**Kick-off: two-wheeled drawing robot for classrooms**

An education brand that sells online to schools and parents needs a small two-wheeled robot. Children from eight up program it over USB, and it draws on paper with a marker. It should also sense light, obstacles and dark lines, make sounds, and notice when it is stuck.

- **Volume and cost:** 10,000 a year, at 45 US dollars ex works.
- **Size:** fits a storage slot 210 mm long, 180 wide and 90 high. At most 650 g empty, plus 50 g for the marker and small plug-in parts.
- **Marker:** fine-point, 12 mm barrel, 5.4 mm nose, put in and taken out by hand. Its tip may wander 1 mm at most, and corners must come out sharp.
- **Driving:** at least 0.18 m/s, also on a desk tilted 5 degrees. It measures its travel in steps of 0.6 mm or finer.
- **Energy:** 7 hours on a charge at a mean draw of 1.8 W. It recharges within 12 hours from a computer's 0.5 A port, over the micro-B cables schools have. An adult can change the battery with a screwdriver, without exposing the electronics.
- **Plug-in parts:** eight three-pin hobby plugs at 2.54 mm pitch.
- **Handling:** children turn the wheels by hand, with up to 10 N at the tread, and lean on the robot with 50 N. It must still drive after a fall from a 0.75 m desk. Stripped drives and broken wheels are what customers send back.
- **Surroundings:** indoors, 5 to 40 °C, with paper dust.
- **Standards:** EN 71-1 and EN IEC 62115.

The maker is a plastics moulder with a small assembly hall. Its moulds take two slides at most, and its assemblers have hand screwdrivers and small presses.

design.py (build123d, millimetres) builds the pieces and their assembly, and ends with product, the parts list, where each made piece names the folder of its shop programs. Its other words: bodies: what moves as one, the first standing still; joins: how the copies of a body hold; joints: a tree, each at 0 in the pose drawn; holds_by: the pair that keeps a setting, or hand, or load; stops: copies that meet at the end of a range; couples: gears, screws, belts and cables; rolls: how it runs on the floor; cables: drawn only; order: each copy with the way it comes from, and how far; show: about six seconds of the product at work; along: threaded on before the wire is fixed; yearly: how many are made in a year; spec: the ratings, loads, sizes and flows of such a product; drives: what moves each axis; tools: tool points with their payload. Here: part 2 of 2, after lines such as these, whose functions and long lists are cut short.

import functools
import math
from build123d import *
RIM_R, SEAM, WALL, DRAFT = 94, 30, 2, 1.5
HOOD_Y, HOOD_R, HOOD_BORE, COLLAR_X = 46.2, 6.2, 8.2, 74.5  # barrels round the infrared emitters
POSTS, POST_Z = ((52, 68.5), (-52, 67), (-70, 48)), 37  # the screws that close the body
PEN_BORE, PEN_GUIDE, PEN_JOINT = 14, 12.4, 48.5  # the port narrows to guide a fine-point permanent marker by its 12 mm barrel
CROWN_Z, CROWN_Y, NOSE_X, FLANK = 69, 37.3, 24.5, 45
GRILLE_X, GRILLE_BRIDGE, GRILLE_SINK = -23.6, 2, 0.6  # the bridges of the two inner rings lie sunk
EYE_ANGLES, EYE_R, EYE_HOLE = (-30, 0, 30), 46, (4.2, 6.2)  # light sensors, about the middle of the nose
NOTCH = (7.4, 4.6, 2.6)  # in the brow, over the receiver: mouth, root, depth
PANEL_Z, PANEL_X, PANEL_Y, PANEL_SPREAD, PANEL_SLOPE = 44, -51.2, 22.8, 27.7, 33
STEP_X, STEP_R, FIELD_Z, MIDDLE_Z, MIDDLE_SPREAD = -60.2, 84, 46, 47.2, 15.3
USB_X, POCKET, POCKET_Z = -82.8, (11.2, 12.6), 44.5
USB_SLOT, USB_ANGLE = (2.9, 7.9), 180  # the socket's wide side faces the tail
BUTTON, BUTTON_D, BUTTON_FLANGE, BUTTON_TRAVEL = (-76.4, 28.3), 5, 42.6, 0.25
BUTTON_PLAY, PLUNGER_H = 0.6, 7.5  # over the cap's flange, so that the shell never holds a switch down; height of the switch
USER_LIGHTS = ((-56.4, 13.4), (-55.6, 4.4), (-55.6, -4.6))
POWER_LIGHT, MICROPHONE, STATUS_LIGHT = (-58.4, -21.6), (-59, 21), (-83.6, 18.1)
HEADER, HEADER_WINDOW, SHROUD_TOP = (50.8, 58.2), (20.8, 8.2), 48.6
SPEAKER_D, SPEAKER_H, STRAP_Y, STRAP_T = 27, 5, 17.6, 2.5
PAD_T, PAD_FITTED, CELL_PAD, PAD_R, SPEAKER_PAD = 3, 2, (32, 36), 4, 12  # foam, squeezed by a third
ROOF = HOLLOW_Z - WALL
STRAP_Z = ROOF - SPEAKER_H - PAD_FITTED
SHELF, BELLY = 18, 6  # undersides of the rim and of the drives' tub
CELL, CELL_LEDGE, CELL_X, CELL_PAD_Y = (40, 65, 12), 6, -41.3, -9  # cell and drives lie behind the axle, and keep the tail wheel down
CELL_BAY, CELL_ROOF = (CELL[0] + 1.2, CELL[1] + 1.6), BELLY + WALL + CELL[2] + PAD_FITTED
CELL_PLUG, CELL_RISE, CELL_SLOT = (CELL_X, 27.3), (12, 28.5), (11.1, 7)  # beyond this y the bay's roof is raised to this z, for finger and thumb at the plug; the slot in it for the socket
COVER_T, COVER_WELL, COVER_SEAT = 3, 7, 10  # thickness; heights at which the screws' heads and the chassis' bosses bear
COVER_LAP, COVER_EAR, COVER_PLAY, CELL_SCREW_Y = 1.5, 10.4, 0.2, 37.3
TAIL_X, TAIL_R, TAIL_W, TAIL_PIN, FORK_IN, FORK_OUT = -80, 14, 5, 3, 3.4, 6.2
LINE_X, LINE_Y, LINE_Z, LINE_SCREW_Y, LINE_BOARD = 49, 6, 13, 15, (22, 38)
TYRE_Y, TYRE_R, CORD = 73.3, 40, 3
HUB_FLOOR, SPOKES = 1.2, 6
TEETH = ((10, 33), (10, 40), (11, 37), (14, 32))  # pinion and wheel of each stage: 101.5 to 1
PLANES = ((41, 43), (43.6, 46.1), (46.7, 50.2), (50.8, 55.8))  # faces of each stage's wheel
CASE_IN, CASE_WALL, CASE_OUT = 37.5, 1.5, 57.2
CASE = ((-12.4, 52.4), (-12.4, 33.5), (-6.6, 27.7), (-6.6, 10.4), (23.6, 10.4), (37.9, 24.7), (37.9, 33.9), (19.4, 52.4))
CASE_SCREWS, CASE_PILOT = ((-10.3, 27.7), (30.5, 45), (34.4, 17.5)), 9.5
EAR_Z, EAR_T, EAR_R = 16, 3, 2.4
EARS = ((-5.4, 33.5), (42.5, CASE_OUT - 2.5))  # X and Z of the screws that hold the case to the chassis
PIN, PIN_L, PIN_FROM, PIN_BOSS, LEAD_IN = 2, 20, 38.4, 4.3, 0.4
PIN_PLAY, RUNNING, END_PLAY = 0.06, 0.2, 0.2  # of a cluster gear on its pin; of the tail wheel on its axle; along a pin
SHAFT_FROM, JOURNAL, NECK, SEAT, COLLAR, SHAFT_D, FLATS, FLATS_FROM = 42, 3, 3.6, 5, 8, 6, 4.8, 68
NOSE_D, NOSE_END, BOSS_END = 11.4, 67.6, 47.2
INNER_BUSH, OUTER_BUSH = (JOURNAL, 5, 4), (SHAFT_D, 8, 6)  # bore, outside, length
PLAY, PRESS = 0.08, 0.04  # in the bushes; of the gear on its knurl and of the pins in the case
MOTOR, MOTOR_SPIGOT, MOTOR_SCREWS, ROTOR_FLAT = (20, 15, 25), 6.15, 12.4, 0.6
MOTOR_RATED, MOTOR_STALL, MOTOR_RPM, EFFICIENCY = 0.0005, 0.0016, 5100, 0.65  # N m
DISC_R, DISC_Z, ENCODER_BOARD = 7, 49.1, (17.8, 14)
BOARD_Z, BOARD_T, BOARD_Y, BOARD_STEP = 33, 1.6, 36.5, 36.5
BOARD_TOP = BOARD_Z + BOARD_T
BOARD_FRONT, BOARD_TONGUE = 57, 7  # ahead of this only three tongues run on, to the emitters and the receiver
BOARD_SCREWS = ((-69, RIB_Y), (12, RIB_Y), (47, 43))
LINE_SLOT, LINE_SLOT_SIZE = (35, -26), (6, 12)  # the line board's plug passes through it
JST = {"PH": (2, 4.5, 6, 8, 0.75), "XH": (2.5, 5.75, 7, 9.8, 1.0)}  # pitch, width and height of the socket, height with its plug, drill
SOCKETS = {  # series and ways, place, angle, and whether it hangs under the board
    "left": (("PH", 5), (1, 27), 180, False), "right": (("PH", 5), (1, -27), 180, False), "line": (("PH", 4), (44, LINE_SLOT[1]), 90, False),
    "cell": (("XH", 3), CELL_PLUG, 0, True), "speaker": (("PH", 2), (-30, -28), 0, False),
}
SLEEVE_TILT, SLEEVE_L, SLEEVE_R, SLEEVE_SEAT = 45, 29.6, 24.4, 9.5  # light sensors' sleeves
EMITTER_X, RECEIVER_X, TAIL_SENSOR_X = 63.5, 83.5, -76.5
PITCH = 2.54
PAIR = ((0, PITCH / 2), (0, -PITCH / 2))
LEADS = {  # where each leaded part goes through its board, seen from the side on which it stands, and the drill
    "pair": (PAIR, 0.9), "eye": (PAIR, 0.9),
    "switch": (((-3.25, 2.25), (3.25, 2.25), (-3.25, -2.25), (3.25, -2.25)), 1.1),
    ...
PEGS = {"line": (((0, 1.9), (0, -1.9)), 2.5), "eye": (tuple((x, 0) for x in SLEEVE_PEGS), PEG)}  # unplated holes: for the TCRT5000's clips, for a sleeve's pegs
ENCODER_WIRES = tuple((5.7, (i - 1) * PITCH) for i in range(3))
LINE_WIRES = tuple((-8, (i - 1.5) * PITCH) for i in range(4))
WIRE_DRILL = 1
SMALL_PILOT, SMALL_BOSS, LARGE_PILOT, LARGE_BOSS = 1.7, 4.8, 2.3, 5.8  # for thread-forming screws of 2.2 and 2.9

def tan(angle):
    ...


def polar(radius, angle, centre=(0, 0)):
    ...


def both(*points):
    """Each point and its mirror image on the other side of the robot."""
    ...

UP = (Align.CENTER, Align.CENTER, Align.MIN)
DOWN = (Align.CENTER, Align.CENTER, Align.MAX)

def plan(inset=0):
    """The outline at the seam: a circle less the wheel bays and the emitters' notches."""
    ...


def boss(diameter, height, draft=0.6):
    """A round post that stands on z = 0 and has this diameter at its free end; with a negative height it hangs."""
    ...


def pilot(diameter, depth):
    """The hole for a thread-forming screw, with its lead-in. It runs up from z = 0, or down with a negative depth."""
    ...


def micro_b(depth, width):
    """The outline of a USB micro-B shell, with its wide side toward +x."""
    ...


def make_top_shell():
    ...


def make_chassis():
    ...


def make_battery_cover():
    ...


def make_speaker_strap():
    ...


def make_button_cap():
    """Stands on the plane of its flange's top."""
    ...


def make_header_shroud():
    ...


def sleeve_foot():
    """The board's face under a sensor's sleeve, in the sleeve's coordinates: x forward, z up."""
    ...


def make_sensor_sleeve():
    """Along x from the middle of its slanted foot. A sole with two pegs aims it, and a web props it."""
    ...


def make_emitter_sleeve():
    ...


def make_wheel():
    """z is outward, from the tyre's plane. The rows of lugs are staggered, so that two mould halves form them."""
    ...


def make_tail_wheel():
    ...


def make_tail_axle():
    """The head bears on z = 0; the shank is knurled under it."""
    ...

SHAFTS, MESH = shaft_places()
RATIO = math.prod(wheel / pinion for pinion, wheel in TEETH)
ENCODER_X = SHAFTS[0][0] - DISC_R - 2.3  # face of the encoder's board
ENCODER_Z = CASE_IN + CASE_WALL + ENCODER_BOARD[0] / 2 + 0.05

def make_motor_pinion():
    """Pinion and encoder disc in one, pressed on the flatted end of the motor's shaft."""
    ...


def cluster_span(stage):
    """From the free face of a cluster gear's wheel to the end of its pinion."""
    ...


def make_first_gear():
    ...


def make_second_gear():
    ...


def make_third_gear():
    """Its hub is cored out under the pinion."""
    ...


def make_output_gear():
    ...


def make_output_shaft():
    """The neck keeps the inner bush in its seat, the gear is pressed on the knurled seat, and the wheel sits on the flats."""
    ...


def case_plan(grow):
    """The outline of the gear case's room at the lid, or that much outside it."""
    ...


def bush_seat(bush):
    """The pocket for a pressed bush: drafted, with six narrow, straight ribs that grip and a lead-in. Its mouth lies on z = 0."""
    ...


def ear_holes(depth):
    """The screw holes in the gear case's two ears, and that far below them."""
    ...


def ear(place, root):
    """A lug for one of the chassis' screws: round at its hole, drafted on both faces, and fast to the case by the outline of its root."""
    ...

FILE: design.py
@functools.cache
def make_left_gear_case():
    plate, (motor, *pins, output) = CASE_IN + CASE_WALL, SHAFTS
    with BuildPart() as case:
        extrude(Pos(0, 0, CASE_OUT) * case_plan(CASE_WALL), CASE_OUT - CASE_IN, dir=(0, 0, -1), taper=0.6)
        with Locations(*[(*p, CASE_OUT) for p in CASE_SCREWS]):
            add(boss(4.4, CASE_IN - CASE_OUT))
        # ears for the chassis' screws: one beside the motor, one behind the last of the lid's screws
        x, z = EARS[0]
        add(ear((x, z), ((x - EAR_R, z), (x + EAR_R, z), (x + EAR_R + 0.1, CASE_IN + 0.5), (x - EAR_R - 0.1, CASE_IN + 0.5))))
        (x, z), root = EARS[1], CASE_SCREWS[2][0]
        add(ear((x, z), ((root, z - 2 * EAR_R), (x, z - EAR_R), (x + EAR_R, z), (x + EAR_R + 0.1, CASE_OUT), (root, CASE_OUT))))
        add(ear_holes(0), mode=Mode.SUBTRACT)
        extrude(Pos(0, 0, CASE_OUT) * case_plan(0), CASE_OUT - plate, dir=(0, 0, -1), taper=0.6, mode=Mode.SUBTRACT)
        with Locations(*[(*p, CASE_OUT) for p in CASE_SCREWS]):
            add(pilot(SMALL_PILOT, -CASE_PILOT), mode=Mode.SUBTRACT)
        with Locations(*[(*p, CASE_IN) for p in CASE_SCREWS]):
            add(boss(1.9, CASE_OUT - CASE_IN - CASE_PILOT - 1.5), mode=Mode.SUBTRACT)
        # the gear pins are pressed into their seats, and stand upright for the lid
        tight = (PIN - PRESS) / 2
        for stage, place in enumerate(pins):
            end = cluster_span(stage)[0] - END_PLAY
            with Locations((*place, plate)):
                add(boss(PIN_BOSS, end - plate))
            with Locations((*place, end)):
                Cylinder(tight, end - PIN_FROM, align=DOWN, mode=Mode.SUBTRACT)
                Cone(tight, tight + 0.3, 0.3, align=DOWN, mode=Mode.SUBTRACT)
        # the output shaft's inner bearing, with gussets to the walls
        with Locations((*output, plate)):
            add(boss(INNER_BUSH[1] + 3, BOSS_END - plate, 1))
        with BuildSketch(Plane((*output, plate))):
            with PolarLocations(8, 2, 90, 180):
                Rectangle(9.6, 1.2)
        extrude(amount=BOSS_END - 1 - plate, taper=0.6)
        with Locations((*output, SHAFT_FROM - END_PLAY)):
            Cone(JOURNAL / 2 + 0.4, JOURNAL / 2 + 0.8, 4, align=UP, mode=Mode.SUBTRACT)
        with Locations((*output, BOSS_END)):
            add(bush_seat(INNER_BUSH), mode=Mode.SUBTRACT)
        with Locations((*output, CASE_IN)):
            add(boss(5, SHAFT_FROM - 1.5 - CASE_IN), mode=Mode.SUBTRACT)
        # the motor's spigot and screws
        with Locations((*motor, CASE_IN)):
            Cylinder(MOTOR_SPIGOT / 2 + 0.05, CASE_WALL, align=UP, mode=Mode.SUBTRACT)
            with GridLocations(MOTOR_SCREWS, 0, 2, 1):
                Cylinder(1.1, CASE_WALL, align=UP, mode=Mode.SUBTRACT)
        # grooved posts for the encoder's board, and a notch for its leads
        for side in (1, -1):
            edge = (ENCODER_X - BOARD_T / 2, motor[1] + side * ENCODER_BOARD[1] / 2)
            with BuildSketch(Plane.XY.offset(plate)):
                with Locations((edge[0], edge[1] + side * (0.3 if side > 0 else 1))):
                    Rectangle(4.4, 2.6 if side > 0 else 4)
            extrude(amount=9, taper=0.6)
            with BuildSketch(Plane.XY.offset(plate)):
                with Locations((edge[0], edge[1] - side * 0.85)):
                    Rectangle(BOARD_T + 0.25, 2)
            extrude(amount=9, taper=-0.6, mode=Mode.SUBTRACT)
        with BuildSketch(Plane.YZ.offset(CASE[2][0] - 2)):
            with Locations((motor[1], CASE_OUT)):
                Trapezoid(7.2, 4.5, 86, rotation=180, align=(Align.CENTER, Align.MIN))
        extrude(amount=2.6, mode=Mode.SUBTRACT)
    return case.part


@functools.cache
def make_left_gear_lid():
    top, (motor, *pins, output) = CASE_OUT + CASE_WALL, SHAFTS
    with BuildPart() as lid:
        with BuildSketch(Plane.XY.offset(CASE_OUT)):
            add(case_plan(CASE_WALL))
            with Locations(*CASE_SCREWS):
                Circle(2.5)
        extrude(amount=CASE_WALL)
        extrude(Pos(0, 0, CASE_OUT) * (case_plan(-0.12) - case_plan(-1.1)), 1.1, dir=(0, 0, -1))  # pilot
        with Locations((*output, CASE_OUT)):
            Cylinder(COLLAR / 2 + 0.4, 1.1, align=DOWN, mode=Mode.SUBTRACT)
        with Locations(*CASE_SCREWS):
            Cylinder(1.2, top, align=UP, mode=Mode.SUBTRACT)
        # the gear pins slip into their seats through funnels
        seat = (PIN + PIN_PLAY) / 2
        for stage, place in enumerate(pins):
            end = cluster_span(stage)[1] + END_PLAY
            mouth = seat + (CASE_OUT - end) * tan(0.6)
            with Locations((*place, CASE_OUT)):
                add(boss(PIN_BOSS, end - CASE_OUT, 1))
            with Locations((*place, top)):
                add(boss(PIN_BOSS, 1.8))
            with BuildSketch(Plane((*place, 0), x_dir=(1, 0, 0), z_dir=(0, -1, 0))):
                Polygon((0, end), (mouth + LEAD_IN, end), (mouth, end + LEAD_IN), (seat, CASE_OUT), (seat, PIN_FROM + PIN_L + 0.6), (0, PIN_FROM + PIN_L + 0.6), align=None)
            revolve(axis=Axis((*place, 0), (0, 0, 1)), mode=Mode.SUBTRACT)
        with Locations((*motor, CASE_OUT)):
            add(boss(2.4, DISC_Z + 1 - CASE_OUT, 1))  # keeps the pinion on the motor's shaft
        # the nose carries the output shaft's outer bearing
        with Locations((*output, top)):
            add(boss(NOSE_D - 0.06, NOSE_END - top, 1))
        with Locations((*output, CASE_OUT)):
            Cone(SHAFT_D / 2 + 0.5, SHAFT_D / 2 + 0.35, NOSE_END - CASE_OUT, align=UP, mode=Mode.SUBTRACT)
        with Locations((*output, NOSE_END)):
            add(bush_seat(OUTER_BUSH), mode=Mode.SUBTRACT)
    return lid.part


def other_hand(piece):
    with BuildPart() as part:
        mirror(piece, about=Plane.YZ)
    return part.part


def make_right_gear_case():
    return other_hand(make_left_gear_case())


def make_right_gear_lid():
    return other_hand(make_left_gear_lid())


# ---- Boards
def eye_foot(angle):
    return polar(SLEEVE_R, angle, (NOSE_X, 0))


BOARD_PARTS = {  # reference: leads, place, angle, and whether it hangs under the board
    "SW1": ("switch", (BUTTON[0], -BUTTON[1]), 0, False), "SW2": ("switch", BUTTON, 0, False),
    **{f"D{k + 1}": ("pair", place, 0, False) for k, place in enumerate((*USER_LIGHTS, POWER_LIGHT, *both(STATUS_LIGHT)))},
    **{f"D{k + 7}": ("pair", place, 0, True) for k, place in enumerate(both((EMITTER_X, HOOD_Y)))},
    **{f"Q{k + 1}": ("eye", eye_foot(angle), angle, False) for k, angle in enumerate(EYE_ANGLES)},
    **dict(zip(("J1", "J2", "J3", "BT1", "J4"), SOCKETS.values())),
    "J5": ("usb", (USB_X, 0), USB_ANGLE, False), "J6": ("header", HEADER, 0, False), "MK1": ("pair", MICROPHONE, 0, False),
    "U11": ("receiver", (RECEIVER_X, 0), 0, True), "U12": ("tail", (TAIL_SENSOR_X, 0), 0, True),
}


def seen_from_above(places, under_it):
    """The leads of a part that hangs under its board lie as their mirror image."""
    return [(x, -y if under_it else y) for x, y in places]


def drill_leads(kind, under_it=False):
    """The holes for one leaded part, and for its pegs."""
    with BuildSketch() as holes:
        for places, drill in filter(None, (LEADS[kind], PEGS.get(kind))):
            with Locations(*seen_from_above(places, under_it)):
                Circle(drill / 2)
    return holes.sketch


def main_board_outline():
    with BuildSketch() as outline:
        Polygon((-RIM_R, -BOARD_Y), (BOARD_STEP, -BOARD_Y), (BOARD_STEP, -52), (RIM_R, -52), (RIM_R, 63.3), (BOARD_STEP, 63.3), (BOARD_STEP, BOARD_Y), (-RIM_R, BOARD_Y), align=None)
        fillet([v for v in outline.vertices() if abs(v.X - BOARD_STEP) < 0.1], 1)
        with Locations(both((BOARD_FRONT, (BOARD_TONGUE + BOARD_Y) / 2))):
            RectangleRounded(RIM_R, BOARD_Y - BOARD_TONGUE, 4, align=(Align.MIN, Align.CENTER), mode=Mode.SUBTRACT)
        with Locations(both((EMITTER_X + 4, BOARD_Y))):
            Rectangle(RIM_R, BOARD_Y, align=(Align.MIN, Align.CENTER), mode=Mode.SUBTRACT)
        add(plan(2.9), mode=Mode.INTERSECT)
        split(bisect_by=Plane.YZ.offset(RIM_R - NOTCH[2] - 3.5), keep=Keep.BOTTOM)
        Circle(PEN_BORE / 2 + 2.4, mode=Mode.SUBTRACT)
        with Locations(LINE_SLOT):
            RectangleRounded(*LINE_SLOT_SIZE, 1, mode=Mode.SUBTRACT)
    return outline.sketch


def make_main_board():
    with BuildPart() as board:
        with BuildSketch():
            add(main_board_outline())
            with Locations(both(*BOARD_SCREWS)):
                Circle(1.6, mode=Mode.SUBTRACT)
            for kind, place, angle, under_it in BOARD_PARTS.values():
                add(Pos(place) * Rot(0, 0, angle) * drill_leads(kind, under_it), mode=Mode.SUBTRACT)
        extrude(amount=BOARD_T)
    return board.part


def make_line_board():
    with BuildPart() as board:
        with BuildSketch():
            RectangleRounded(*LINE_BOARD, 2)
            with Locations(both((0, LINE_SCREW_Y))):
                Circle(1.25, mode=Mode.SUBTRACT)
            with Locations(both((0, LINE_Y))):
                add(drill_leads("line", True), mode=Mode.SUBTRACT)
            with Locations(*LINE_WIRES):
                Circle(WIRE_DRILL / 2, mode=Mode.SUBTRACT)
        extrude(amount=BOARD_T)
    return board.part


def make_encoder_board():
    with BuildPart() as board:
        with BuildSketch():
            RectangleRounded(*ENCODER_BOARD, 0.6)
            with Locations((DISC_Z - ENCODER_Z, 0)):
                add(drill_leads("encoder"), mode=Mode.SUBTRACT)
            with Locations(*ENCODER_WIRES):
                Circle(WIRE_DRILL / 2, mode=Mode.SUBTRACT)
        extrude(amount=BOARD_T)
    return board.part


def make_cell_pad():
    """Between the cell and the roof of its bay."""
    with BuildPart() as pad:
        with BuildSketch():
            RectangleRounded(*CELL_PAD, PAD_R)
        extrude(amount=PAD_T)
    return pad.part


def make_speaker_pad():
    """Between the strap and the speaker's magnet."""
    with BuildPart() as pad:
        Cylinder(SPEAKER_PAD / 2, PAD_T, align=UP)
    return pad.part


# ---- Bought parts. Those on a board stand on z = 0, with their leads through it.
def legs(kind, top=0.0, size=0.5):
    with BuildPart() as part:
        with Locations(*[(*p, -BOARD_T - 0.6) for p in LEADS[kind][0]]):
            Box(size, size, BOARD_T + 0.7 + top, align=UP)
    return part.part


def lamp(diameter, height):
    """The body of a leaded lamp or phototransistor, on its flange."""
    with BuildPart() as part:
        Cylinder(diameter / 2, height, align=UP)
        fillet(part.edges().sort_by(Axis.Z)[-1], diameter / 2 - 0.2)
        Cylinder(diameter / 2 + 0.4, 1, align=UP)
    return part.part


def make_light(surface):
    """A 3 mm LED on leads so long that it just shows above a face of the panel."""
    flange = surface + 0.7 - 5.2 - BOARD_TOP
    with BuildPart() as part:
        add(legs("pair", flange))
        with Locations((0, 0, flange)):
            add(lamp(3, 5.2))
    return part.part


def bent_lamp(bend, tilt, length):
    """A 5 mm lamp or phototransistor whose leads are bent toward +x, this high above the board."""
    with BuildPart() as part:
        add(legs("pair", bend))
        with Locations(Location((0, 0, bend), (0, tilt, 0))):
            with Locations(*PAIR):
                Box(0.5, 0.5, length + 0.1, align=UP)
            with Locations((0, 0, length)):
                add(lamp(5, 8.6))
    return part.part


def make_light_sensor():
    return bent_lamp(0, SLEEVE_TILT, SLEEVE_L - SLEEVE_SEAT)


def make_emitter():
    return bent_lamp(BOARD_Z - SEAM, 90, 4.8)


def make_receiver():
    with BuildPart() as part:
        add(legs("receiver", 1.5))
        with Locations((0.4, 0, 1.5)):
            Box(2.8, 6, 7, align=UP)
        with Locations((1.8, 0, 5.6)):
            Sphere(2)
    return part.part


def make_light_barrier(kind, size, gap, base, lift=0):
    """A slotted light barrier, which may stand off the board on its leads."""
    with BuildPart() as part:
        with Locations((0, 0, lift)):
            Box(*size, align=UP)
        with Locations((0, 0, lift + base)):
            Box(*gap, size[2], align=UP, mode=Mode.SUBTRACT)
        add(legs(kind, lift, 0.4))
    return part.part


def make_line_sensor():
    with BuildPart() as part:
        Box(10.2, 5.8, 6, align=UP)
        with GridLocations(4.4, 0, 2, 1):
            Cylinder(1.5, 7, align=UP)
        add(legs("line"))
        with Locations(*PEGS["line"][0]):
            Cylinder(PEGS["line"][1] / 2 - 0.1, BOARD_T + 1, align=DOWN)  # its clips
    return part.part


def make_microphone():
    with BuildPart() as part:
        Cylinder(3, 5, align=UP)
        add(legs("pair"))
    return part.part


def make_switch():
    with BuildPart() as part:
        Box(6.2, 6.2, 3.5, align=UP)
        with Locations((0, 0, 2 - BUTTON_TRAVEL)):
            Cylinder(1.8, 2, align=UP, mode=Mode.SUBTRACT)
        add(legs("switch", 1.5, 0.6))
    return part.part


def make_plunger():
    with BuildPart() as part:
        with Locations((0, 0, 2)):
            Cylinder(1.75, PLUNGER_H - 2, align=UP)
    return part.part


def make_usb_socket():
    """Upright micro-B: it takes the 6.85 x 1.8 plug."""
    height = POCKET_Z - 0.2 - BOARD_TOP
    with BuildPart() as part:
        for grow, z, mode in ((0.3, 0, Mode.ADD), (0, height - 3.8, Mode.SUBTRACT)):
            extrude(Pos(0, 0, z) * micro_b(1.85 + 2 * grow, 6.9 + 2 * grow), height - z, dir=(0, 0, 1), mode=mode)
        with Locations((0.35, 0, height - 3.8)):
            Box(0.6, 5, 3.2, align=UP)
        add(legs("usb", 2, 0.6))
    return part.part


def make_header_body():
    with BuildPart() as part:
        Box(8 * PITCH, 3 * PITCH, 2.5, align=UP)
        with Locations(*LEADS["header"][0]):
            Box(0.64, 0.64, 2.5, align=UP, mode=Mode.SUBTRACT)
    return part.part


def make_header_pins():
    """0.64 square at 2.54: three rows of eight, for servo plugs."""
    with BuildPart() as part:
        add(legs("header", 8.4, 0.64))
    return part.part


def make_socket(name):
    """JST, upright; the slot in its wall keys the plug."""
    series, ways = SOCKETS[name][0]
    pitch, width, height, *_ = JST[series]
    with BuildPart() as part:
        Box(pitch * (ways + 0.95), width, height, align=UP)
        with Locations((0, 0, 1.5)):
            Box(pitch * (ways + 0.35), width - 1.2, height, align=UP, mode=Mode.SUBTRACT)
            with Locations((0, width / 2, 0)):
                Box(1.6, 1.5, height, align=UP, mode=Mode.SUBTRACT)
        add(legs((series, ways)))
    return part.part


def make_plug(name):
    series, ways = SOCKETS[name][0]
    pitch, width, _, top, _ = JST[series]
    with BuildPart() as part:
        with Locations((0, 0, 1.5)):
            Box(pitch * (ways + 0.35), width - 1.16, top - 1.5, align=UP)
            with Locations((0, width / 2 - 0.45, 0)):
                Box(1.4, 0.8, top - 1.5, align=UP)
        with Locations((0, 0, top)):
            Box(pitch * (ways + 0.9), width, 1, align=DOWN)
    return part.part


TAB_X = 7  # the motor's two terminals, each side of its rear bearing


def make_motor():
    """Size 130, with two tapped holes in its face, which lies on z = 0."""
    width, height, length = MOTOR
    with BuildPart() as part:
        with BuildSketch():
            Circle(width / 2)
            Rectangle(width, height, mode=Mode.INTERSECT)
        extrude(amount=-length)
        Cylinder(MOTOR_SPIGOT / 2, 1.4, align=UP)
        Cylinder(4, length + 1.6, align=DOWN)
        with GridLocations(2 * TAB_X, 0, 2, 1):
            Box(0.4, 2, length + 2, align=DOWN)
        with GridLocations(MOTOR_SCREWS, 0, 2, 1):
            Cylinder(1, 3.4, align=DOWN, mode=Mode.SUBTRACT)
        with Locations((0, 0, -length)):
            Cylinder(1.02, length + 2, align=UP, mode=Mode.SUBTRACT)
    return part.part


def make_motor_capacitor():
    """A ceramic disc under the motor's rear bearing, with a lead on each terminal. It lies in the motor's coordinates."""
    reach, drop = TAB_X - 0.45, 6.4
    with BuildPart() as part:
        with Locations((0, -drop, -MOTOR[2] - 1.2)):
            Cylinder(2, 2)
            Box(2 * reach, 0.5, 0.5)
            with GridLocations(2 * reach, 0, 2, 1), Locations((0, -0.25, 0)):
                Box(0.5, drop + 0.25, 0.5, align=(Align.CENTER, Align.MIN, Align.CENTER))
    return part.part


def make_rotor():
    with BuildPart() as part:
        with Locations((0, 0, 0.1 - MOTOR[2])):
            Cylinder(PIN / 2, MOTOR[2] + 10.4, align=UP)
        with Locations((ROTOR_FLAT, 0, PLANES[0][0] + 0.2 - CASE_IN)):
            Box(PIN, PIN, 10, align=(Align.MIN, Align.CENTER, Align.MIN), mode=Mode.SUBTRACT)
    return part.part


def make_speaker():
    """Its rim lies on z = 0."""
    with BuildPart() as part:
        with BuildSketch(Plane.XZ):
            Polygon((0, -0.6), (4, -1.4), (SPEAKER_D / 2 - 1.2, -0.3), (SPEAKER_D / 2 - 1.2, 0), (SPEAKER_D / 2, 0), (SPEAKER_D / 2, -2.2), (7, -3), (7, -SPEAKER_H), (0, -SPEAKER_H), align=None)
        revolve()
    return part.part


def make_cell():
    """A pouch cell; its protection board lies on the ledge at the end."""
    with BuildPart() as part:
        Box(*CELL, align=UP)
        fillet(part.edges().filter_by(Axis.Y), 2)
        with Locations((0, CELL[1] / 2, CELL[2] / 2)):
            Box(CELL[0], 2 * CELL_LEDGE, CELL[2], align=UP, mode=Mode.SUBTRACT)
    return part.part


def make_screw(diameter, length, head, height, point):
    """Pan head with a cross recess; it bears on z = 0."""
    with BuildPart() as part:
        with BuildSketch(Plane.XZ) as section:
            Polygon((0, height), (0, -length), (diameter / 2 - point / 2, -length), (diameter / 2, point - length), (diameter / 2, 0), (head / 2, 0), (head / 2, height), align=None)
            fillet(section.vertices().sort_by_distance((head / 2, height))[0], height / 2)
        revolve()
        with Locations((0, 0, height)):
            with PolarLocations(0, 2, 0, 180):
                Box(head / 2, head / 8, height / 2, align=DOWN, mode=Mode.SUBTRACT)
    return part.part


def make_bush(bore, outside, length):
    """Sintered bronze, oil filled; it hangs from z = 0."""
    with BuildPart() as part:
        Cylinder(outside / 2, length, align=DOWN)
        Hole(bore / 2)
        chamfer(part.edges().filter_by(GeomType.CIRCLE), bore / 30)
    return part.part


def make_gear_pin():
    with BuildPart() as part:
        Cylinder(PIN / 2, PIN_L, align=UP)
        chamfer(part.edges().filter_by(GeomType.CIRCLE), 0.2)
    return part.part


def make_tyre():
    with BuildPart() as part:
        Torus(TYRE_R - CORD / 2, CORD / 2)
    return part.part


# ---- Places
SIDES = {"left": 1, "right": -1}
WHEEL_SCREW_Z = HUB_FLOOR + 2


def in_drive(side, place, z=0, angle=0):
    """A place in the frame of the left (1) or right (-1) drive, given as for the left one."""
    frame = Plane((0, 0, 0), x_dir=(-side, 0, 0), z_dir=(0, side, 0))
    return frame.location * Location((side * place[0], place[1], z), (0, 0, angle if side > 0 else 180 - angle))


def on_board(reference):
    _, place, angle, under_it = BOARD_PARTS[reference]
    return Location((*place, BOARD_Z), (180, 0, -angle)) if under_it else Location((*place, BOARD_TOP), (0, 0, angle))


def encoder_place(side):
    return Plane((BOARD_T - ENCODER_X, side * ENCODER_Z, SHAFTS[0][1]), x_dir=(0, side, 0), z_dir=(-1, 0, 0)).location


def from_below(x, y, z):
    return Location((x, y, z), (180, 0, 0))


if __name__ == "__main__":
    sides = tuple(SIDES.values())
    line_screw, case_screw = make_screw(2.2, 6.5, 4.2, 1.83, 1.76), make_screw(2.2, 9.5, 4.2, 1.83, 1.76)
    board_screw, body_screw = make_screw(2.9, 9.5, 5.5, 2.41, 2.32), make_screw(2.9, 13, 5.5, 2.41, 2.32)
    motor_screw, wheel_screw = make_screw(2, 4, 4, 1.6, 0.3), make_screw(2.5, 8, 5, 2.1, 0.3)
    motor, rotor, pinion, pin, shaft = make_motor(), make_rotor(), make_motor_pinion(), make_gear_pin(), make_output_shaft()
    first, second, third, output, tyre = make_first_gear(), make_second_gear(), make_third_gear(), make_output_gear(), make_tyre()
    encoder_board, encoder = make_encoder_board(), make_light_barrier("encoder", (5.5, 2.6, 4.8), (3, 2.6), 1.5)
    switch, plunger, cap, low_light, high_light = make_switch(), make_plunger(), make_button_cap(), make_light(PANEL_Z), make_light(MIDDLE_Z)
    light_sensor, sensor_sleeve, emitter, emitter_sleeve = make_light_sensor(), make_sensor_sleeve(), make_emitter(), make_emitter_sleeve()
    capacitor, line_sensor, drive_socket, drive_plug = make_motor_capacitor(), make_line_sensor(), make_socket("left"), make_plug("left")
    assembly = Compound(children=[
        Location() * make_chassis(),  # Chassis-1
        Location() * make_top_shell(),  # Top shell-1
        *[from_below(x, y, POST_Z - WALL) * body_screw for x, y in both(*POSTS)],  # Body screw
        *[in_drive(side, SHAFTS[4], TYRE_Y) * make_wheel() for side in sides],  # Wheel
        *[in_drive(side, SHAFTS[4], TYRE_Y) * tyre for side in sides],  # Tyre
        *[in_drive(side, SHAFTS[4], TYRE_Y + WHEEL_SCREW_Z) * wheel_screw for side in sides],  # Wheel screw
        Location((TAIL_X, 0, TAIL_R), (-90, 0, 0)) * make_tail_wheel(),  # Tail wheel-1
        Location((TAIL_X, FORK_OUT - 0.3, TAIL_R), (-90, 0, 0)) * make_tail_axle(),  # Tail axle-1
        in_drive(1, (0, 0)) * make_left_gear_case(),  # Left gear case-1
        in_drive(1, (0, 0)) * make_left_gear_lid(),  # Left gear lid-1
        in_drive(-1, (0, 0), angle=180) * make_right_gear_case(),  # Right gear case-1
        in_drive(-1, (0, 0), angle=180) * make_right_gear_lid(),  # Right gear lid-1
        *[in_drive(side, SHAFTS[4], BOSS_END) * make_bush(*INNER_BUSH) for side in sides],  # Inner bush
        *[in_drive(side, SHAFTS[4], NOSE_END) * make_bush(*OUTER_BUSH) for side in sides],  # Outer bush
        *[in_drive(side, p, CASE_OUT + CASE_WALL) * case_screw for side in sides for p in CASE_SCREWS],  # Lid screw
        *[Location((-x, side * y, EAR_Z + EAR_T)) * case_screw for side in sides for x, y in EARS],  # Drive screw
        *[in_drive(side, SHAFTS[0], CASE_IN) * motor for side in sides],  # Motor
        *[in_drive(side, SHAFTS[0], CASE_IN) * rotor for side in sides],  # Motor rotor
        *[in_drive(side, SHAFTS[0], CASE_IN, 90 - 90 * side) * capacitor for side in sides],  # Motor capacitor
        *[in_drive(side, SHAFTS[0], CASE_IN + CASE_WALL) * Pos(k * MOTOR_SCREWS / 2, 0) * motor_screw for side in sides for k in (1, -1)],  # Motor screw
        *[in_drive(side, SHAFTS[0], 0, MESH[0]) * pinion for side in sides],  # Motor pinion
        *[in_drive(side, p, PIN_FROM) * pin for side in sides for p in SHAFTS[1:4]],  # Gear pin
        *[in_drive(side, SHAFTS[1], 0, MESH[1]) * first for side in sides],  # First gear
        *[in_drive(side, SHAFTS[2], 0, MESH[2]) * second for side in sides],  # Second gear
        *[in_drive(side, SHAFTS[3], 0, MESH[3]) * third for side in sides],  # Third gear
        *[in_drive(side, SHAFTS[4], 0, MESH[4]) * output for side in sides],  # Output gear
        *[in_drive(side, SHAFTS[4]) * shaft for side in sides],  # Output shaft
        *[encoder_place(side) * encoder_board for side in sides],  # Encoder board
        *[encoder_place(side) * Pos(DISC_Z - ENCODER_Z, 0, BOARD_T) * encoder for side in sides],  # Encoder barrier
        Location((LINE_X, 0, LINE_Z)) * make_line_board(),  # Line board-1
        *[from_below(LINE_X, side * LINE_Y, LINE_Z) * line_sensor for side in sides],  # Line sensor
        *[Location((LINE_X, side * LINE_SCREW_Y, LINE_Z + BOARD_T)) * line_screw for side in sides],  # Line screw
        Location((0, 0, BOARD_Z)) * make_main_board(),  # Main board-1
        *[Location((x, y, BOARD_TOP)) * board_screw for x, y in both(*BOARD_SCREWS)],  # Board screw
        *[on_board(r) * switch for r in ("SW1", "SW2")],  # Switch
        *[on_board(r) * plunger for r in ("SW1", "SW2")],  # Switch plunger
        Location((BUTTON[0], -BUTTON[1], BUTTON_FLANGE)) * cap,  # Power button-1
        Location((*BUTTON, BUTTON_FLANGE)) * cap,  # Reset button-1
        *[on_board(r) * low_light for r in ("D1", "D2", "D3")],  # User light
        on_board("D4") * low_light,  # Power light-1
        on_board("D5") * high_light,  # USB light-1
        on_board("D6") * high_light,  # Charge light-1
        *[on_board(r) * emitter for r in ("D7", "D8")],  # Infrared emitter
        *[Location((EMITTER_X + 5.8, side * HOOD_Y, SEAM), (0, 90, 0)) * emitter_sleeve for side in sides],  # Emitter sleeve
        on_board("U11") * make_receiver(),  # Infrared receiver-1
        on_board("U12") * make_light_barrier("tail", (6, 17.7, 10), (6, 8), 2.5, 2),  # Tail barrier-1
        *[on_board(r) * light_sensor for r in ("Q1", "Q2", "Q3")],  # Light sensor
        *[on_board(r) * sleeve_foot().location.inverse() * sensor_sleeve for r in ("Q1", "Q2", "Q3")],  # Sensor sleeve
        on_board("MK1") * make_microphone(),  # Microphone-1
        on_board("J5") * make_usb_socket(),  # USB socket-1
        on_board("J6") * make_header_body(),  # Header body-1
        on_board("J6") * make_header_pins(),  # Header pins-1
        on_board("J6") * make_header_shroud(),  # Header shroud-1
        *[on_board(r) * drive_socket for r in ("J1", "J2")],  # Drive socket
        *[on_board(r) * drive_plug for r in ("J1", "J2")],  # Drive plug
        on_board("J3") * make_socket("line"),  # Line socket-1
        on_board("J3") * make_plug("line"),  # Line plug-1
        on_board("BT1") * make_socket("cell"),  # Cell socket-1
        on_board("BT1") * make_plug("cell"),  # Cell plug-1
        on_board("J4") * make_socket("speaker"),  # Speaker socket-1
        on_board("J4") * make_plug("speaker"),  # Speaker plug-1
        Location((GRILLE_X, 0, ROOF)) * make_speaker(),  # Speaker-1
        Location((GRILLE_X, 0, STRAP_Z)) * make_speaker_pad(),  # Speaker pad-1
        Location((GRILLE_X, 0, STRAP_Z)) * make_speaker_strap(),  # Speaker strap-1
        *[from_below(GRILLE_X, side * STRAP_Y, STRAP_Z - STRAP_T) * case_screw for side in sides],  # Strap screw
        Location((CELL_X, CELL_PAD_Y, CELL_ROOF - PAD_T)) * make_cell_pad(),  # Cell pad-1
        Location((CELL_X, 0, BELLY + WALL)) * make_cell(),  # Cell-1
        Location() * make_battery_cover(),  # Battery cover-1
        *[from_below(CELL_X, side * CELL_SCREW_Y, COVER_WELL) * case_screw for side in sides],  # Cover screw
    ])


def copies(name, *numbers):
    return [f"{name}-{n}" for n in numbers]


def made(name, material, finish):
    return {name: {"folder": name.lower().replace(" ", "_"), "material": material, "finish": finish}}


def bought(name, what, finish, grams, material="PA6", **more):
    return {name: {"bought": what, "finish": finish, "grams": grams, "material": material, **more}}


def drive_steps(hand, n):
    """One drive, built on the bench."""
    side, case = SIDES[hand], f"{hand.title()} gear"
    out = [0, side, 0]
    return [
        {"group": f"{hand} encoder", "steps": [{"put": [f"Encoder board-{n}"]}, {"put": [f"Encoder barrier-{n}"], "from": [-1, 0, 0], "travel": 8}]},
        {"group": f"{hand} output", "steps": [{"put": [f"Output shaft-{n}"]}, {"put": [f"Output gear-{n}"], "from": [0, -side, 0], "travel": 16}]},
        {"group": f"{hand} lid", "steps": [{"put": [f"{case} lid-1"]}, {"put": [f"Outer bush-{n}"], "from": out, "travel": 10}]},
        {"group": f"{hand} drive", "steps": [
            {"put": [f"{case} case-1"]},
            {"put": [f"Motor-{n}", f"Motor rotor-{n}"], "from": [0, -side, 0], "travel": 20},
            {"put": [f"Motor capacitor-{n}"], "from": [0, -side, 0], "travel": 10},
            *[{"put": put, "from": out, "travel": 25} for put in (
                [f"Inner bush-{n}"], copies("Motor screw", 2 * n - 1, 2 * n), copies("Gear pin", 3 * n - 2, 3 * n - 1, 3 * n), [f"First gear-{n}"], [f"Second gear-{n}"], [f"Motor pinion-{n}"],
                [f"@{hand} encoder"], [f"Third gear-{n}"], [f"@{hand} output"], [f"@{hand} lid"], copies("Lid screw", 3 * n - 2, 3 * n - 1, 3 * n))]]},
        {"put": [f"@{hand} drive"], "from": [0, 0, 1], "travel": 55},
    ]


def wire(colour, start, way, *points, socket, pin, d=1.0):
    """A lead from its terminal, by way of some points, straight into its place in a plug."""
    kind, place, angle, under_it = SOCKETS[socket]
    top = JST[kind[0]][3]
    end = Vector(*polar(LEADS[kind][0][pin - 1][0], angle, place), BOARD_Z - top if under_it else BOARD_TOP + top)
    path = [Vector(p) for p in (start, *points, end)]
    heads = [Vector(way), *[(b - p).normalized() + (p - a).normalized() for a, p, b in zip(path, path[1:], path[2:])], Vector(0, 0, 1 if under_it else -1)]
    return {"d": d, "finish": f"{colour} plastic", "through": [["frame", [round(v, 2) for v in p], [round(v, 3) for v in h.normalized()]] for p, h in zip(path, heads)]}

def drive_wires(hand):
    """The encoder's three leads and the motor's two come up together round the board's edge, so that the board lifts out once their plug is pulled."""
    side, (x, z), y = SIDES[hand], SHAFTS[0], ENCODER_Z + ENCODER_WIRES[0][0]
    tab = CASE_IN - MOTOR[2] - 1.2
    return [
        *[wire(colour, (BOARD_T - ENCODER_X, side * y, z + k * PITCH), (1, 0, 0), (8, side * y, z + 0.8 + 1.6 * k), (14, side * (y - 0.5), z + 3 + 1.2 * k),
               (22 - 1.3 * k, side * 48, 32), (22 - 1.3 * k, side * 39, 43), (10.5 + 2 * side * k, side * 31, 50), socket=hand, pin=2 - side * k)
          for k, colour in zip((-1, 0, 1), ("brown", "white", "orange")[::side])],
        *[wire(colour, (-x - k * TAB_X, side * tab, z + 1), (0, 0, 1), (-x - k * TAB_X, side * (tab + 0.2), 26.5), (3 - x - k * TAB_X, side * 15.5, 30.5),
               (6 - k, side * (24 + k), 30), (17 - 0.7 * k, side * 35.5, 30.5), (17.5 - 0.7 * k, side * 40.5, 37), (15.5 - 0.7 * k, side * 35, 46), (3 - k, side * 31, 52), socket=hand, pin=pin)
          for k, pin, colour in ((-1, 4, "red"), (1, 5, "black"))],
    ]


def line_wires():
    x, y = LINE_SLOT
    return [wire(colour, (LINE_X + u, v, LINE_Z + BOARD_T), (0, 0, 1), (39, v - 7, 22.5 + 0.3 * v), (x + 0.5, y + 4 + 0.8 * v, 28 + 0.2 * v),
                 (x - 0.5, y + 0.8 * v, 36), (x - 2, y + 0.8 * v, 44), (x + 3.5, y + 0.8 * v, 48.5), socket="line", pin=k + 1)
            for k, ((u, v), colour) in enumerate(zip(LINE_WIRES, ("orange", "yellow", "blue", "brown")))]


def cell_wires():
    """AWG 22. They lie in a loop over the cell's end, long enough to take it out of its bay and then pull the plug."""
    (x, y), ledge = CELL_PLUG, BELLY + WALL + CELL[2] / 2
    return [wire(colour, (x + 17, y + 3 + 1.3 * k, ledge + 0.6), (-1, 0, 0.1), (x - 8, y + 3 + 1.3 * k, ledge + 1.5), (x - 16 - 1.3 * k, y + 1.5, CELL_ROOF - 1), (x - 11, y - 8 - 1.3 * k, CELL_ROOF + 4),
                 (x + 10, y - 8 - 1.3 * k, CELL_ROOF + 4), (x + 17 + 1.3 * k, y - 1, CELL_ROOF + 1), (x + 7 + 2.5 * k, y, ledge + 4 + 1.3 * k), socket="cell", pin=k + 2, d=1.2)
            for k, colour in zip((-1, 0, 1), ("red", "black", "yellow"))]


def speaker_wires():
    """They lie in a loop under the crown, long enough to lift the shell off and then pull the plug."""
    x = GRILLE_X - 8
    return [wire(colour, (x + k, -6.5, ROOF - 2.7), (0, 0, -1), (x + k, -1, 50), (x + 2 + k, 11, 49), (x + 2 + k, 22, 49), (x - 4, 28 + k, 49),
                 (x - 10 - k, 22, 49), (x - 10 - k, 10, 49), (x - 10 - k, -15, 49), (x - 4 - k, -25 - k, 49.5), socket="speaker", pin=pin)
            for k, pin, colour in ((-0.6, 2, "black"), (0.6, 1, "red"))]


GREEN, STEEL = "#3fb371 plastic", "zinc steel"
MOTOR_TYPE = "DC motor 130, 3.7 V 0.16 A, 5100 rpm at 0.5 mN m, stall 1.6 mN m 0.42 A"
TOP_PARTS = [*copies("User light", 1, 2, 3), *copies("Drive socket", 1, 2), *[f"{name}-1" for name in (
    "Power light", "USB light", "Charge light", "Microphone", "USB socket", "Line socket", "Speaker socket")]]
UNDER_PARTS = [*copies("Infrared emitter", 1, 2), "Infrared receiver-1", "Tail barrier-1", "Cell socket-1"]
PLUGS = {"Drive plug-1": "Drive socket-1", "Drive plug-2": "Drive socket-2", **{f"{name} plug-1": f"{name} socket-1" for name in ("Line", "Speaker", "Cell")}}
STAGES = ("rotor", "first gear", "second gear", "third gear", "wheel")
GEARS = ("Motor pinion", "First gear", "Second gear", "Third gear", "Output gear")
HANDS = (("left", 1), ("right", 2))
BUTTONS = (("power", 1), ("reset", 2))

product = {
    "name": "Drawing robot",
    "yearly": 10000,
    "pieces": {
        **made("Top shell", "ABS", GREEN), **made("Chassis", "ABS", GREEN), **made("Battery cover", "ABS", GREEN),
        **made("Wheel", "ABS", "black plastic"), **made("Tail wheel", "acetal (POM)", "black plastic"), **made("Tail axle", "cold-heading steel C10C", STEEL),
        # acetal bears the grease, the bushes' oil and the lasting strain of the pressed seats
        **{key: piece for hand in ("Left", "Right") for name in ("case", "lid") for key, piece in made(f"{hand} gear {name}", "acetal (POM)", "dark grey plastic").items()},
        **made("Motor pinion", "acetal (POM)", "black plastic"), **made("First gear", "PA6", "#e6dfc4 plastic"), **made("Second gear", "acetal (POM)", "white plastic"),
        **made("Third gear", "PA6", "#e6dfc4 plastic"), **made("Output gear", "acetal (POM)", "white plastic"), **made("Output shaft", "free-cutting steel 11SMnPb30", "steel"),
        "Power button": {"folder": "button_cap", "material": "ABS", "finish": "#e01820 plastic"},
        "Reset button": {"folder": "button_cap", "material": "ABS", "finish": "#3a8ee6 plastic"},
        **made("Sensor sleeve", "ABS", "black plastic"), **made("Emitter sleeve", "ABS", "black plastic"), **made("Header shroud", "ABS", "black plastic"),
        **made("Speaker strap", "ABS", "black plastic"), **made("Cell pad", "foam", "dark grey foam"), **made("Speaker pad", "foam", "dark grey foam"),
        **made("Main board", "FR4", "#14532d plastic"), **made("Line board", "FR4", "#14532d plastic"), **made("Encoder board", "FR4", "#14532d plastic"),
        **bought("Tyre", "O-ring silicone 70 Shore A, JIS G70, 69.4 x 3.1, stretched to 74 x 3", "black rubber", 2, "silicone"),
        **bought("Motor", MOTOR_TYPE, "steel", 16.5, "steel DC01",
                 threads=[{"male": False, "d": 2, "pitch": 0.4, "from": [k * MOTOR_SCREWS / 2, 0, 0], "to": [k * MOTOR_SCREWS / 2, 0, -3.4]} for k in (1, -1)]),
        **bought("Motor rotor", MOTOR_TYPE, "steel", 1, "steel C45"),  # its shaft; the armature's mass is counted with the can
        **bought("Motor capacitor", "ceramic disc capacitor 100 nF 50 V", "#d08a2e plastic", 0.15, "bakelite"),
        **bought("Inner bush", "plain bearing, sintered bronze bush 3 x 5 x 4", "bronze", 0.33, "sintered bronze"),
        **bought("Outer bush", "plain bearing, sintered bronze bush 6 x 8 x 6", "bronze", 0.9, "sintered bronze"),
        **bought("Cell", "lithium polymer cell 124065, 3.7 V 4000 mAh, with protection and thermistor", "aluminium", 76, "aluminium 3003-H14"),
        **bought("Speaker", "speaker 27 mm, 8 ohm 0.5 W", "black plastic", 5, "ABS"),
        **bought("Microphone", "electret microphone 6 x 5", "black plastic", 0.4),
        **bought("Switch", "tactile switch 6 x 6 x 7.5, 12 V 50 mA, 1.6 N", "black plastic", 0.3),
        **bought("Switch plunger", "tactile switch 6 x 6 x 7.5, 12 V 50 mA, 1.6 N", "black plastic", 0.1),
        **bought("User light", "LED 3 mm red and green, 2 V 5 mA", "#ffe23c plastic", 0.15, "PC"),
        **bought("Power light", "LED 3 mm blue, 3 V 5 mA", "#a8dcff plastic", 0.15, "PC"),
        **bought("Charge light", "LED 3 mm blue, 3 V 5 mA, long leads", "#a8dcff plastic", 0.15, "PC"),
        **bought("USB light", "LED 3 mm diffused, 2 V 5 mA, long leads", "#8a8f8c plastic", 0.15, "PC"),
        **bought("Light sensor", "phototransistor 5 mm SFH 300", "#1c1c20 plastic", 0.3, "PC"),
        **bought("Infrared emitter", "infrared LED 5 mm 940 nm, 1.3 V 20 mA", "#39406b plastic", 0.3, "PC"),
        **bought("Infrared receiver", "infrared receiver TSOP38238, 3.3 V", "black plastic", 0.4, "PC"),
        **bought("Line sensor", "reflective sensor TCRT5000", "black plastic", 0.5, "PC"),
        **bought("Encoder barrier", "photo interrupter GP1S094, 3 mm slot", "black plastic", 0.1, "PC"),
        **bought("Tail barrier", "photo interrupter EE-SX1070, 8 mm slot", "black plastic", 0.9, "PC"),
        **bought("USB socket", "USB micro-B socket, upright, 5 V 1.8 A", "dark grey steel", 0.7, "stainless steel 304", inside="black plastic"),
        **bought("Header body", "pin header 3 x 8, 2.54 mm", "black plastic", 0.5),
        **bought("Header pins", "pin header 3 x 8, 2.54 mm", "brass", 0.9, "brass C260"),
        **{key: piece for name, series, ways, amps in (("Drive", "PH", 5, 2), ("Line", "PH", 4, 2), ("Cell", "XH", 3, 3), ("Speaker", "PH", 2, 2)) for key, piece in {
            **bought(f"{name} socket", f"JST {series} socket, upright, {ways} ways, {amps} A", "white plastic", 0.3),
            **bought(f"{name} plug", f"JST {series} plug, {ways} ways, {amps} A", "white plastic", 0.2)}.items()},
        "Gear pin": {"bought": "ISO2338 2x20"},
        "Motor screw": {"bought": "ISO7045 M2x4"}, "Wheel screw": {"bought": "ISO7045 M2.5x8"},  # both are bought with a locking patch on the thread
        "Body screw": {"bought": "TAPPING 2.9x13"}, "Board screw": {"bought": "TAPPING 2.9x9.5"},
        "Line screw": {"bought": "TAPPING 2.2x6.5"}, **{f"{name} screw": {"bought": "TAPPING 2.2x9.5"} for name in ("Lid", "Drive", "Strap", "Cover")},
    },
    "bodies": {
        "frame": ["Chassis-1"],
        **{f"{hand} wheel": [f"{name}-{n}" for name in ("Wheel", "Tyre", "Wheel screw", "Output shaft", "Output gear")] for hand, n in HANDS},
        **{f"{hand} {stage}": [f"{gear}-{n}"] for hand, n in HANDS for stage, gear in zip(STAGES[1:4], GEARS[1:4])},
        **{f"{hand} rotor": [f"Motor rotor-{n}", f"Motor pinion-{n}"] for hand, n in HANDS},
        "tail wheel": ["Tail wheel-1"],
        **{f"{name} button": [f"{name.title()} button-1", f"Switch plunger-{n}"] for name, n in BUTTONS},
    },
    "joins": [
        *[[f"{a}-{n}", f"{b}-{n}", how] for _, n in HANDS for a, b, how in (
            ("Motor pinion", "Motor rotor", "press"), ("Output gear", "Output shaft", "press"),
            ("Tyre", "Wheel", "press"),  # the ring is stretched on, and grips by its own tension
            ("Emitter sleeve", "Infrared emitter", "press"), ("Encoder barrier", "Encoder board", "solder"), ("Motor capacitor", "Motor", "solder"))],
        # caps and sleeves are only pushed on, which keeps them during assembly; in use the shell traps the caps' flanges and the barrels' steps the sleeves
        *[[f"{name.title()} button-1", f"Switch plunger-{n}", "press"] for name, n in BUTTONS],
        *[[f"{bush} bush-{n}", f"{hand.title()} gear {seat}-1", "press"] for hand, n in HANDS for bush, seat in (("Inner", "case"), ("Outer", "lid"))],
        *[[pin, f"{hand.title()} gear case-1", "press"] for hand, n in HANDS for pin in copies("Gear pin", 3 * n - 2, 3 * n - 1, 3 * n)],
        *[[part, f"Sensor sleeve-{n}", "press"] for n in (1, 2, 3) for part in ("Main board-1", f"Light sensor-{n}")],
        ["Tail axle-1", "Chassis-1", "press"], ["Cell pad-1", "Chassis-1", "glue"], ["Speaker pad-1", "Speaker strap-1", "glue"],
        *[[part, "Main board-1", "solder"] for part in (*TOP_PARTS, *UNDER_PARTS, *copies("Switch", 1, 2), *copies("Light sensor", 1, 2, 3), "Header pins-1")],
        *[[part, "Line board-1", "solder"] for part in copies("Line sensor", 1, 2)],
        *[[plug, socket, "press"] for plug, socket in PLUGS.items()],  # pushed in by hand; the contacts' springs and a detent hold them
    ],
    "joints": [
        *[{"name": f"{hand} {stage}", "type": "hinge", "on": "frame", "moves": f"{hand} {stage}", "at": [-x, SIDES[hand] * y, z], "axis": [0, 1, 0]}
          for hand, _ in HANDS for stage, (x, z), y in list(zip(STAGES, SHAFTS, (CASE_IN, *[low for low, _ in PLANES[:3]], NOSE_END)))[::-1]],
        {"name": "tail wheel", "type": "hinge", "on": "frame", "moves": "tail wheel", "at": [TAIL_X, 0, TAIL_R], "axis": [0, 1, 0]},
        *[{"name": f"{name} button", "type": "slide", "on": "frame", "moves": f"{name} button", "at": [BUTTON[0], (2 * n - 3) * BUTTON[1], BUTTON_FLANGE], "axis": [0, 0, -1],
           "range": [0, BUTTON_TRAVEL], "holds_by": [f"Switch-{n}", f"Switch plunger-{n}"]} for name, n in BUTTONS],
    ],
    # the switch's own spring lifts its plunger against its own lid
    "stops": [{"joint": f"{name} button", "at": BUTTON_TRAVEL, "between": [f"Switch plunger-{n}", f"Switch-{n}"]} for name, n in BUTTONS],
    "couples": [{"follows": f"{hand} {STAGES[k]}", "drive": f"{hand} {STAGES[k + 1]}", "ratio": -TEETH[k][1] / TEETH[k][0], "between": [f"{GEARS[k]}-{n}", f"{GEARS[k + 1]}-{n}"]}
                for hand, n in HANDS for k in (3, 2, 1, 0)],
    # 50 rpm at the wheel, which is 0.21 m/s
    "drives": [{"joint": f"{hand} wheel", "by": [f"Motor-{n}", f"Motor rotor-{n}"], "rated": round(MOTOR_RATED * RATIO * EFFICIENCY, 3),
                "peak": round(MOTOR_STALL * RATIO * EFFICIENCY, 3), "speed": round(6 * MOTOR_RPM / RATIO), "brake": False} for hand, n in HANDS],
    "rolls": {"along": [1, 0, 0], "wheels": [["left wheel", "Tyre-1"], ["right wheel", "Tyre-2"], ["tail wheel", "Tail wheel-1"]]},
    "tools": [{"on": "Chassis-1", "at": [0, 0, BELLY], "payload_kg": 0.05}],  # the marker, in the pen tube
    # Supply, all from the main board:
    #   VBAT  3.7 V, 4000 mAh cell BT1 on a 3 A plug, through a 3 A resettable fuse; at most 2.7 A are drawn
    #         U1 charges it from VBUS (5 V, USB socket J5) at 0.44 A, which a computer's port gives, and only between 3 and 44 C
    #   VSYS  3.7 V, behind Q4: each push of the power button SW1 toggles it through U13, with no program needed, and so cuts the drives; it rises softly, in 2 ms
    #         the controller reads it through U15 and U8 for the low-battery warning; under 3.08 V U14 switches off by itself
    #   +3V3  0.6 A from U2, for the logic, the sensors and the radio;  +5V  from U3, which U16 limits to 0.5 A for the header
    # Motors: the two bridges of U7, 1 A each from 2.7 V up and chopped at the stall's 0.42 A, to pins 4 and 5 of J1 (left) and J2 (right);
    #         U8 reads their current, and each has a capacitor across its terminals
    # Wheel encoders: pins 1 to 3 of J1 and J2, squared on their own boards, to inputs P13 and P14;  line sensors: J3, to U8;  speaker: J4, 0.3 W from U9;  microphone: through Q7 and U17, to U8
    # Tail barrier, light sensors, infrared emitters and receiver, microphone, lights and buttons are soldered to the board
    "cables": [*drive_wires("left"), *drive_wires("right"), *line_wires(), *cell_wires(), *speaker_wires()],
    "order": [
        {"put": ["Chassis-1"]},
        {"put": ["Tail wheel-1"], "from": [0, 0, -1], "travel": 30},
        {"put": ["Tail axle-1"], "from": [0, 1, 0], "travel": 20},
        {"group": "line sensors", "steps": [{"put": ["Line board-1"]}, {"put": copies("Line sensor", 1, 2), "from": [0, 0, -1], "travel": 8}]},
        {"put": ["@line sensors"], "from": [0, 0, 1], "travel": 55},
        {"put": copies("Line screw", 1, 2), "from": [0, 0, 1], "travel": 50},
        *drive_steps("left", 1), *drive_steps("right", 2),
        {"put": copies("Drive screw", 1, 2, 3, 4), "from": [0, 0, 1], "travel": 50},
        *[{"group": f"eye {n}", "steps": [{"put": [f"Sensor sleeve-{n}"]}, {"put": [f"Light sensor-{n}"], "from": [*polar(1, angle), 1 / tan(SLEEVE_TILT)], "travel": 40}]}
          for n, angle in enumerate(EYE_ANGLES, 1)],
        *[{"group": f"emitter {n}", "steps": [{"put": [f"Infrared emitter-{n}"]}, {"put": [f"Emitter sleeve-{n}"], "from": [1, 0, 0], "travel": 12}]} for n in (1, 2)],
        {"group": "main board", "steps": [
            {"put": ["Main board-1"]},
            {"put": TOP_PARTS, "from": [0, 0, 1], "travel": 10},
            *[{"put": put, "from": [0, 0, 1], "travel": 20} for put in (
                ["Switch-1", "Switch plunger-1"], ["Switch-2", "Switch plunger-2"], ["Header body-1", "Header pins-1"], ["@eye 1"], ["@eye 2"], ["@eye 3"], ["Power button-1", "Reset button-1"])],
            *[{"put": put, "from": [0, 0, -1], "travel": 10} for put in (["@emitter 1"], ["@emitter 2"], UNDER_PARTS[2:])]]},
        {"put": ["@main board"], "from": [0, 0, 1], "travel": 40},
        {"put": copies("Board screw", *range(1, 7)), "from": [0, 0, 1], "travel": 35},
        {"put": [*list(PLUGS)[:-1], "Header shroud-1"], "from": [0, 0, 1], "travel": 25},
        {"group": "strap", "steps": [{"put": ["Speaker strap-1"]}, {"put": ["Speaker pad-1"], "from": [0, 0, 1], "travel": 8}]},
        {"group": "top", "steps": [{"put": ["Top shell-1"]}, *[{"put": put, "from": [0, 0, -1], "travel": 40} for put in (["Speaker-1"], ["@strap"], copies("Strap screw", 1, 2))]]},
        {"put": ["@top"], "from": [0, 0, 1], "travel": 40},
        {"put": copies("Body screw", *range(1, 7)), "from": [0, 0, -1], "travel": 35},
        *[step for hand, n in HANDS for step in (
            {"group": f"{hand} wheel", "steps": [{"put": [f"Wheel-{n}"]}, {"put": [f"Tyre-{n}"], "from": [0, SIDES[hand], 0], "travel": 12}]},
            {"put": [f"@{hand} wheel"], "from": [0, SIDES[hand], 0], "travel": 20},
            {"put": [f"Wheel screw-{n}"], "from": [0, SIDES[hand], 0], "travel": 15})],
        *[{"put": put, "from": [0, 0, -1], "travel": 30} for put in (["Cell pad-1"], ["Cell plug-1"], ["Cell-1"], ["Battery cover-1"], copies("Cover screw", 1, 2))],
    ],
    "show": [
        {"move": {"power button": BUTTON_TRAVEL}, "seconds": 0.2}, {"move": {"power button": 0}, "light": True, "seconds": 0.3},
        {"move": {"roll": 400}, "seconds": 2.2}, {"move": {"roll": 200}, "seconds": 1.1},
        {"move": {"roll": 300}, "seconds": 0.7}, {"move": {"roll": 0}, "seconds": 1.7},
    ],
    "spec": {"size": [188, 158.8, 81], "grams": 550, "volts": 3.7, "watts": 1.8, "run_hours": 7},
}
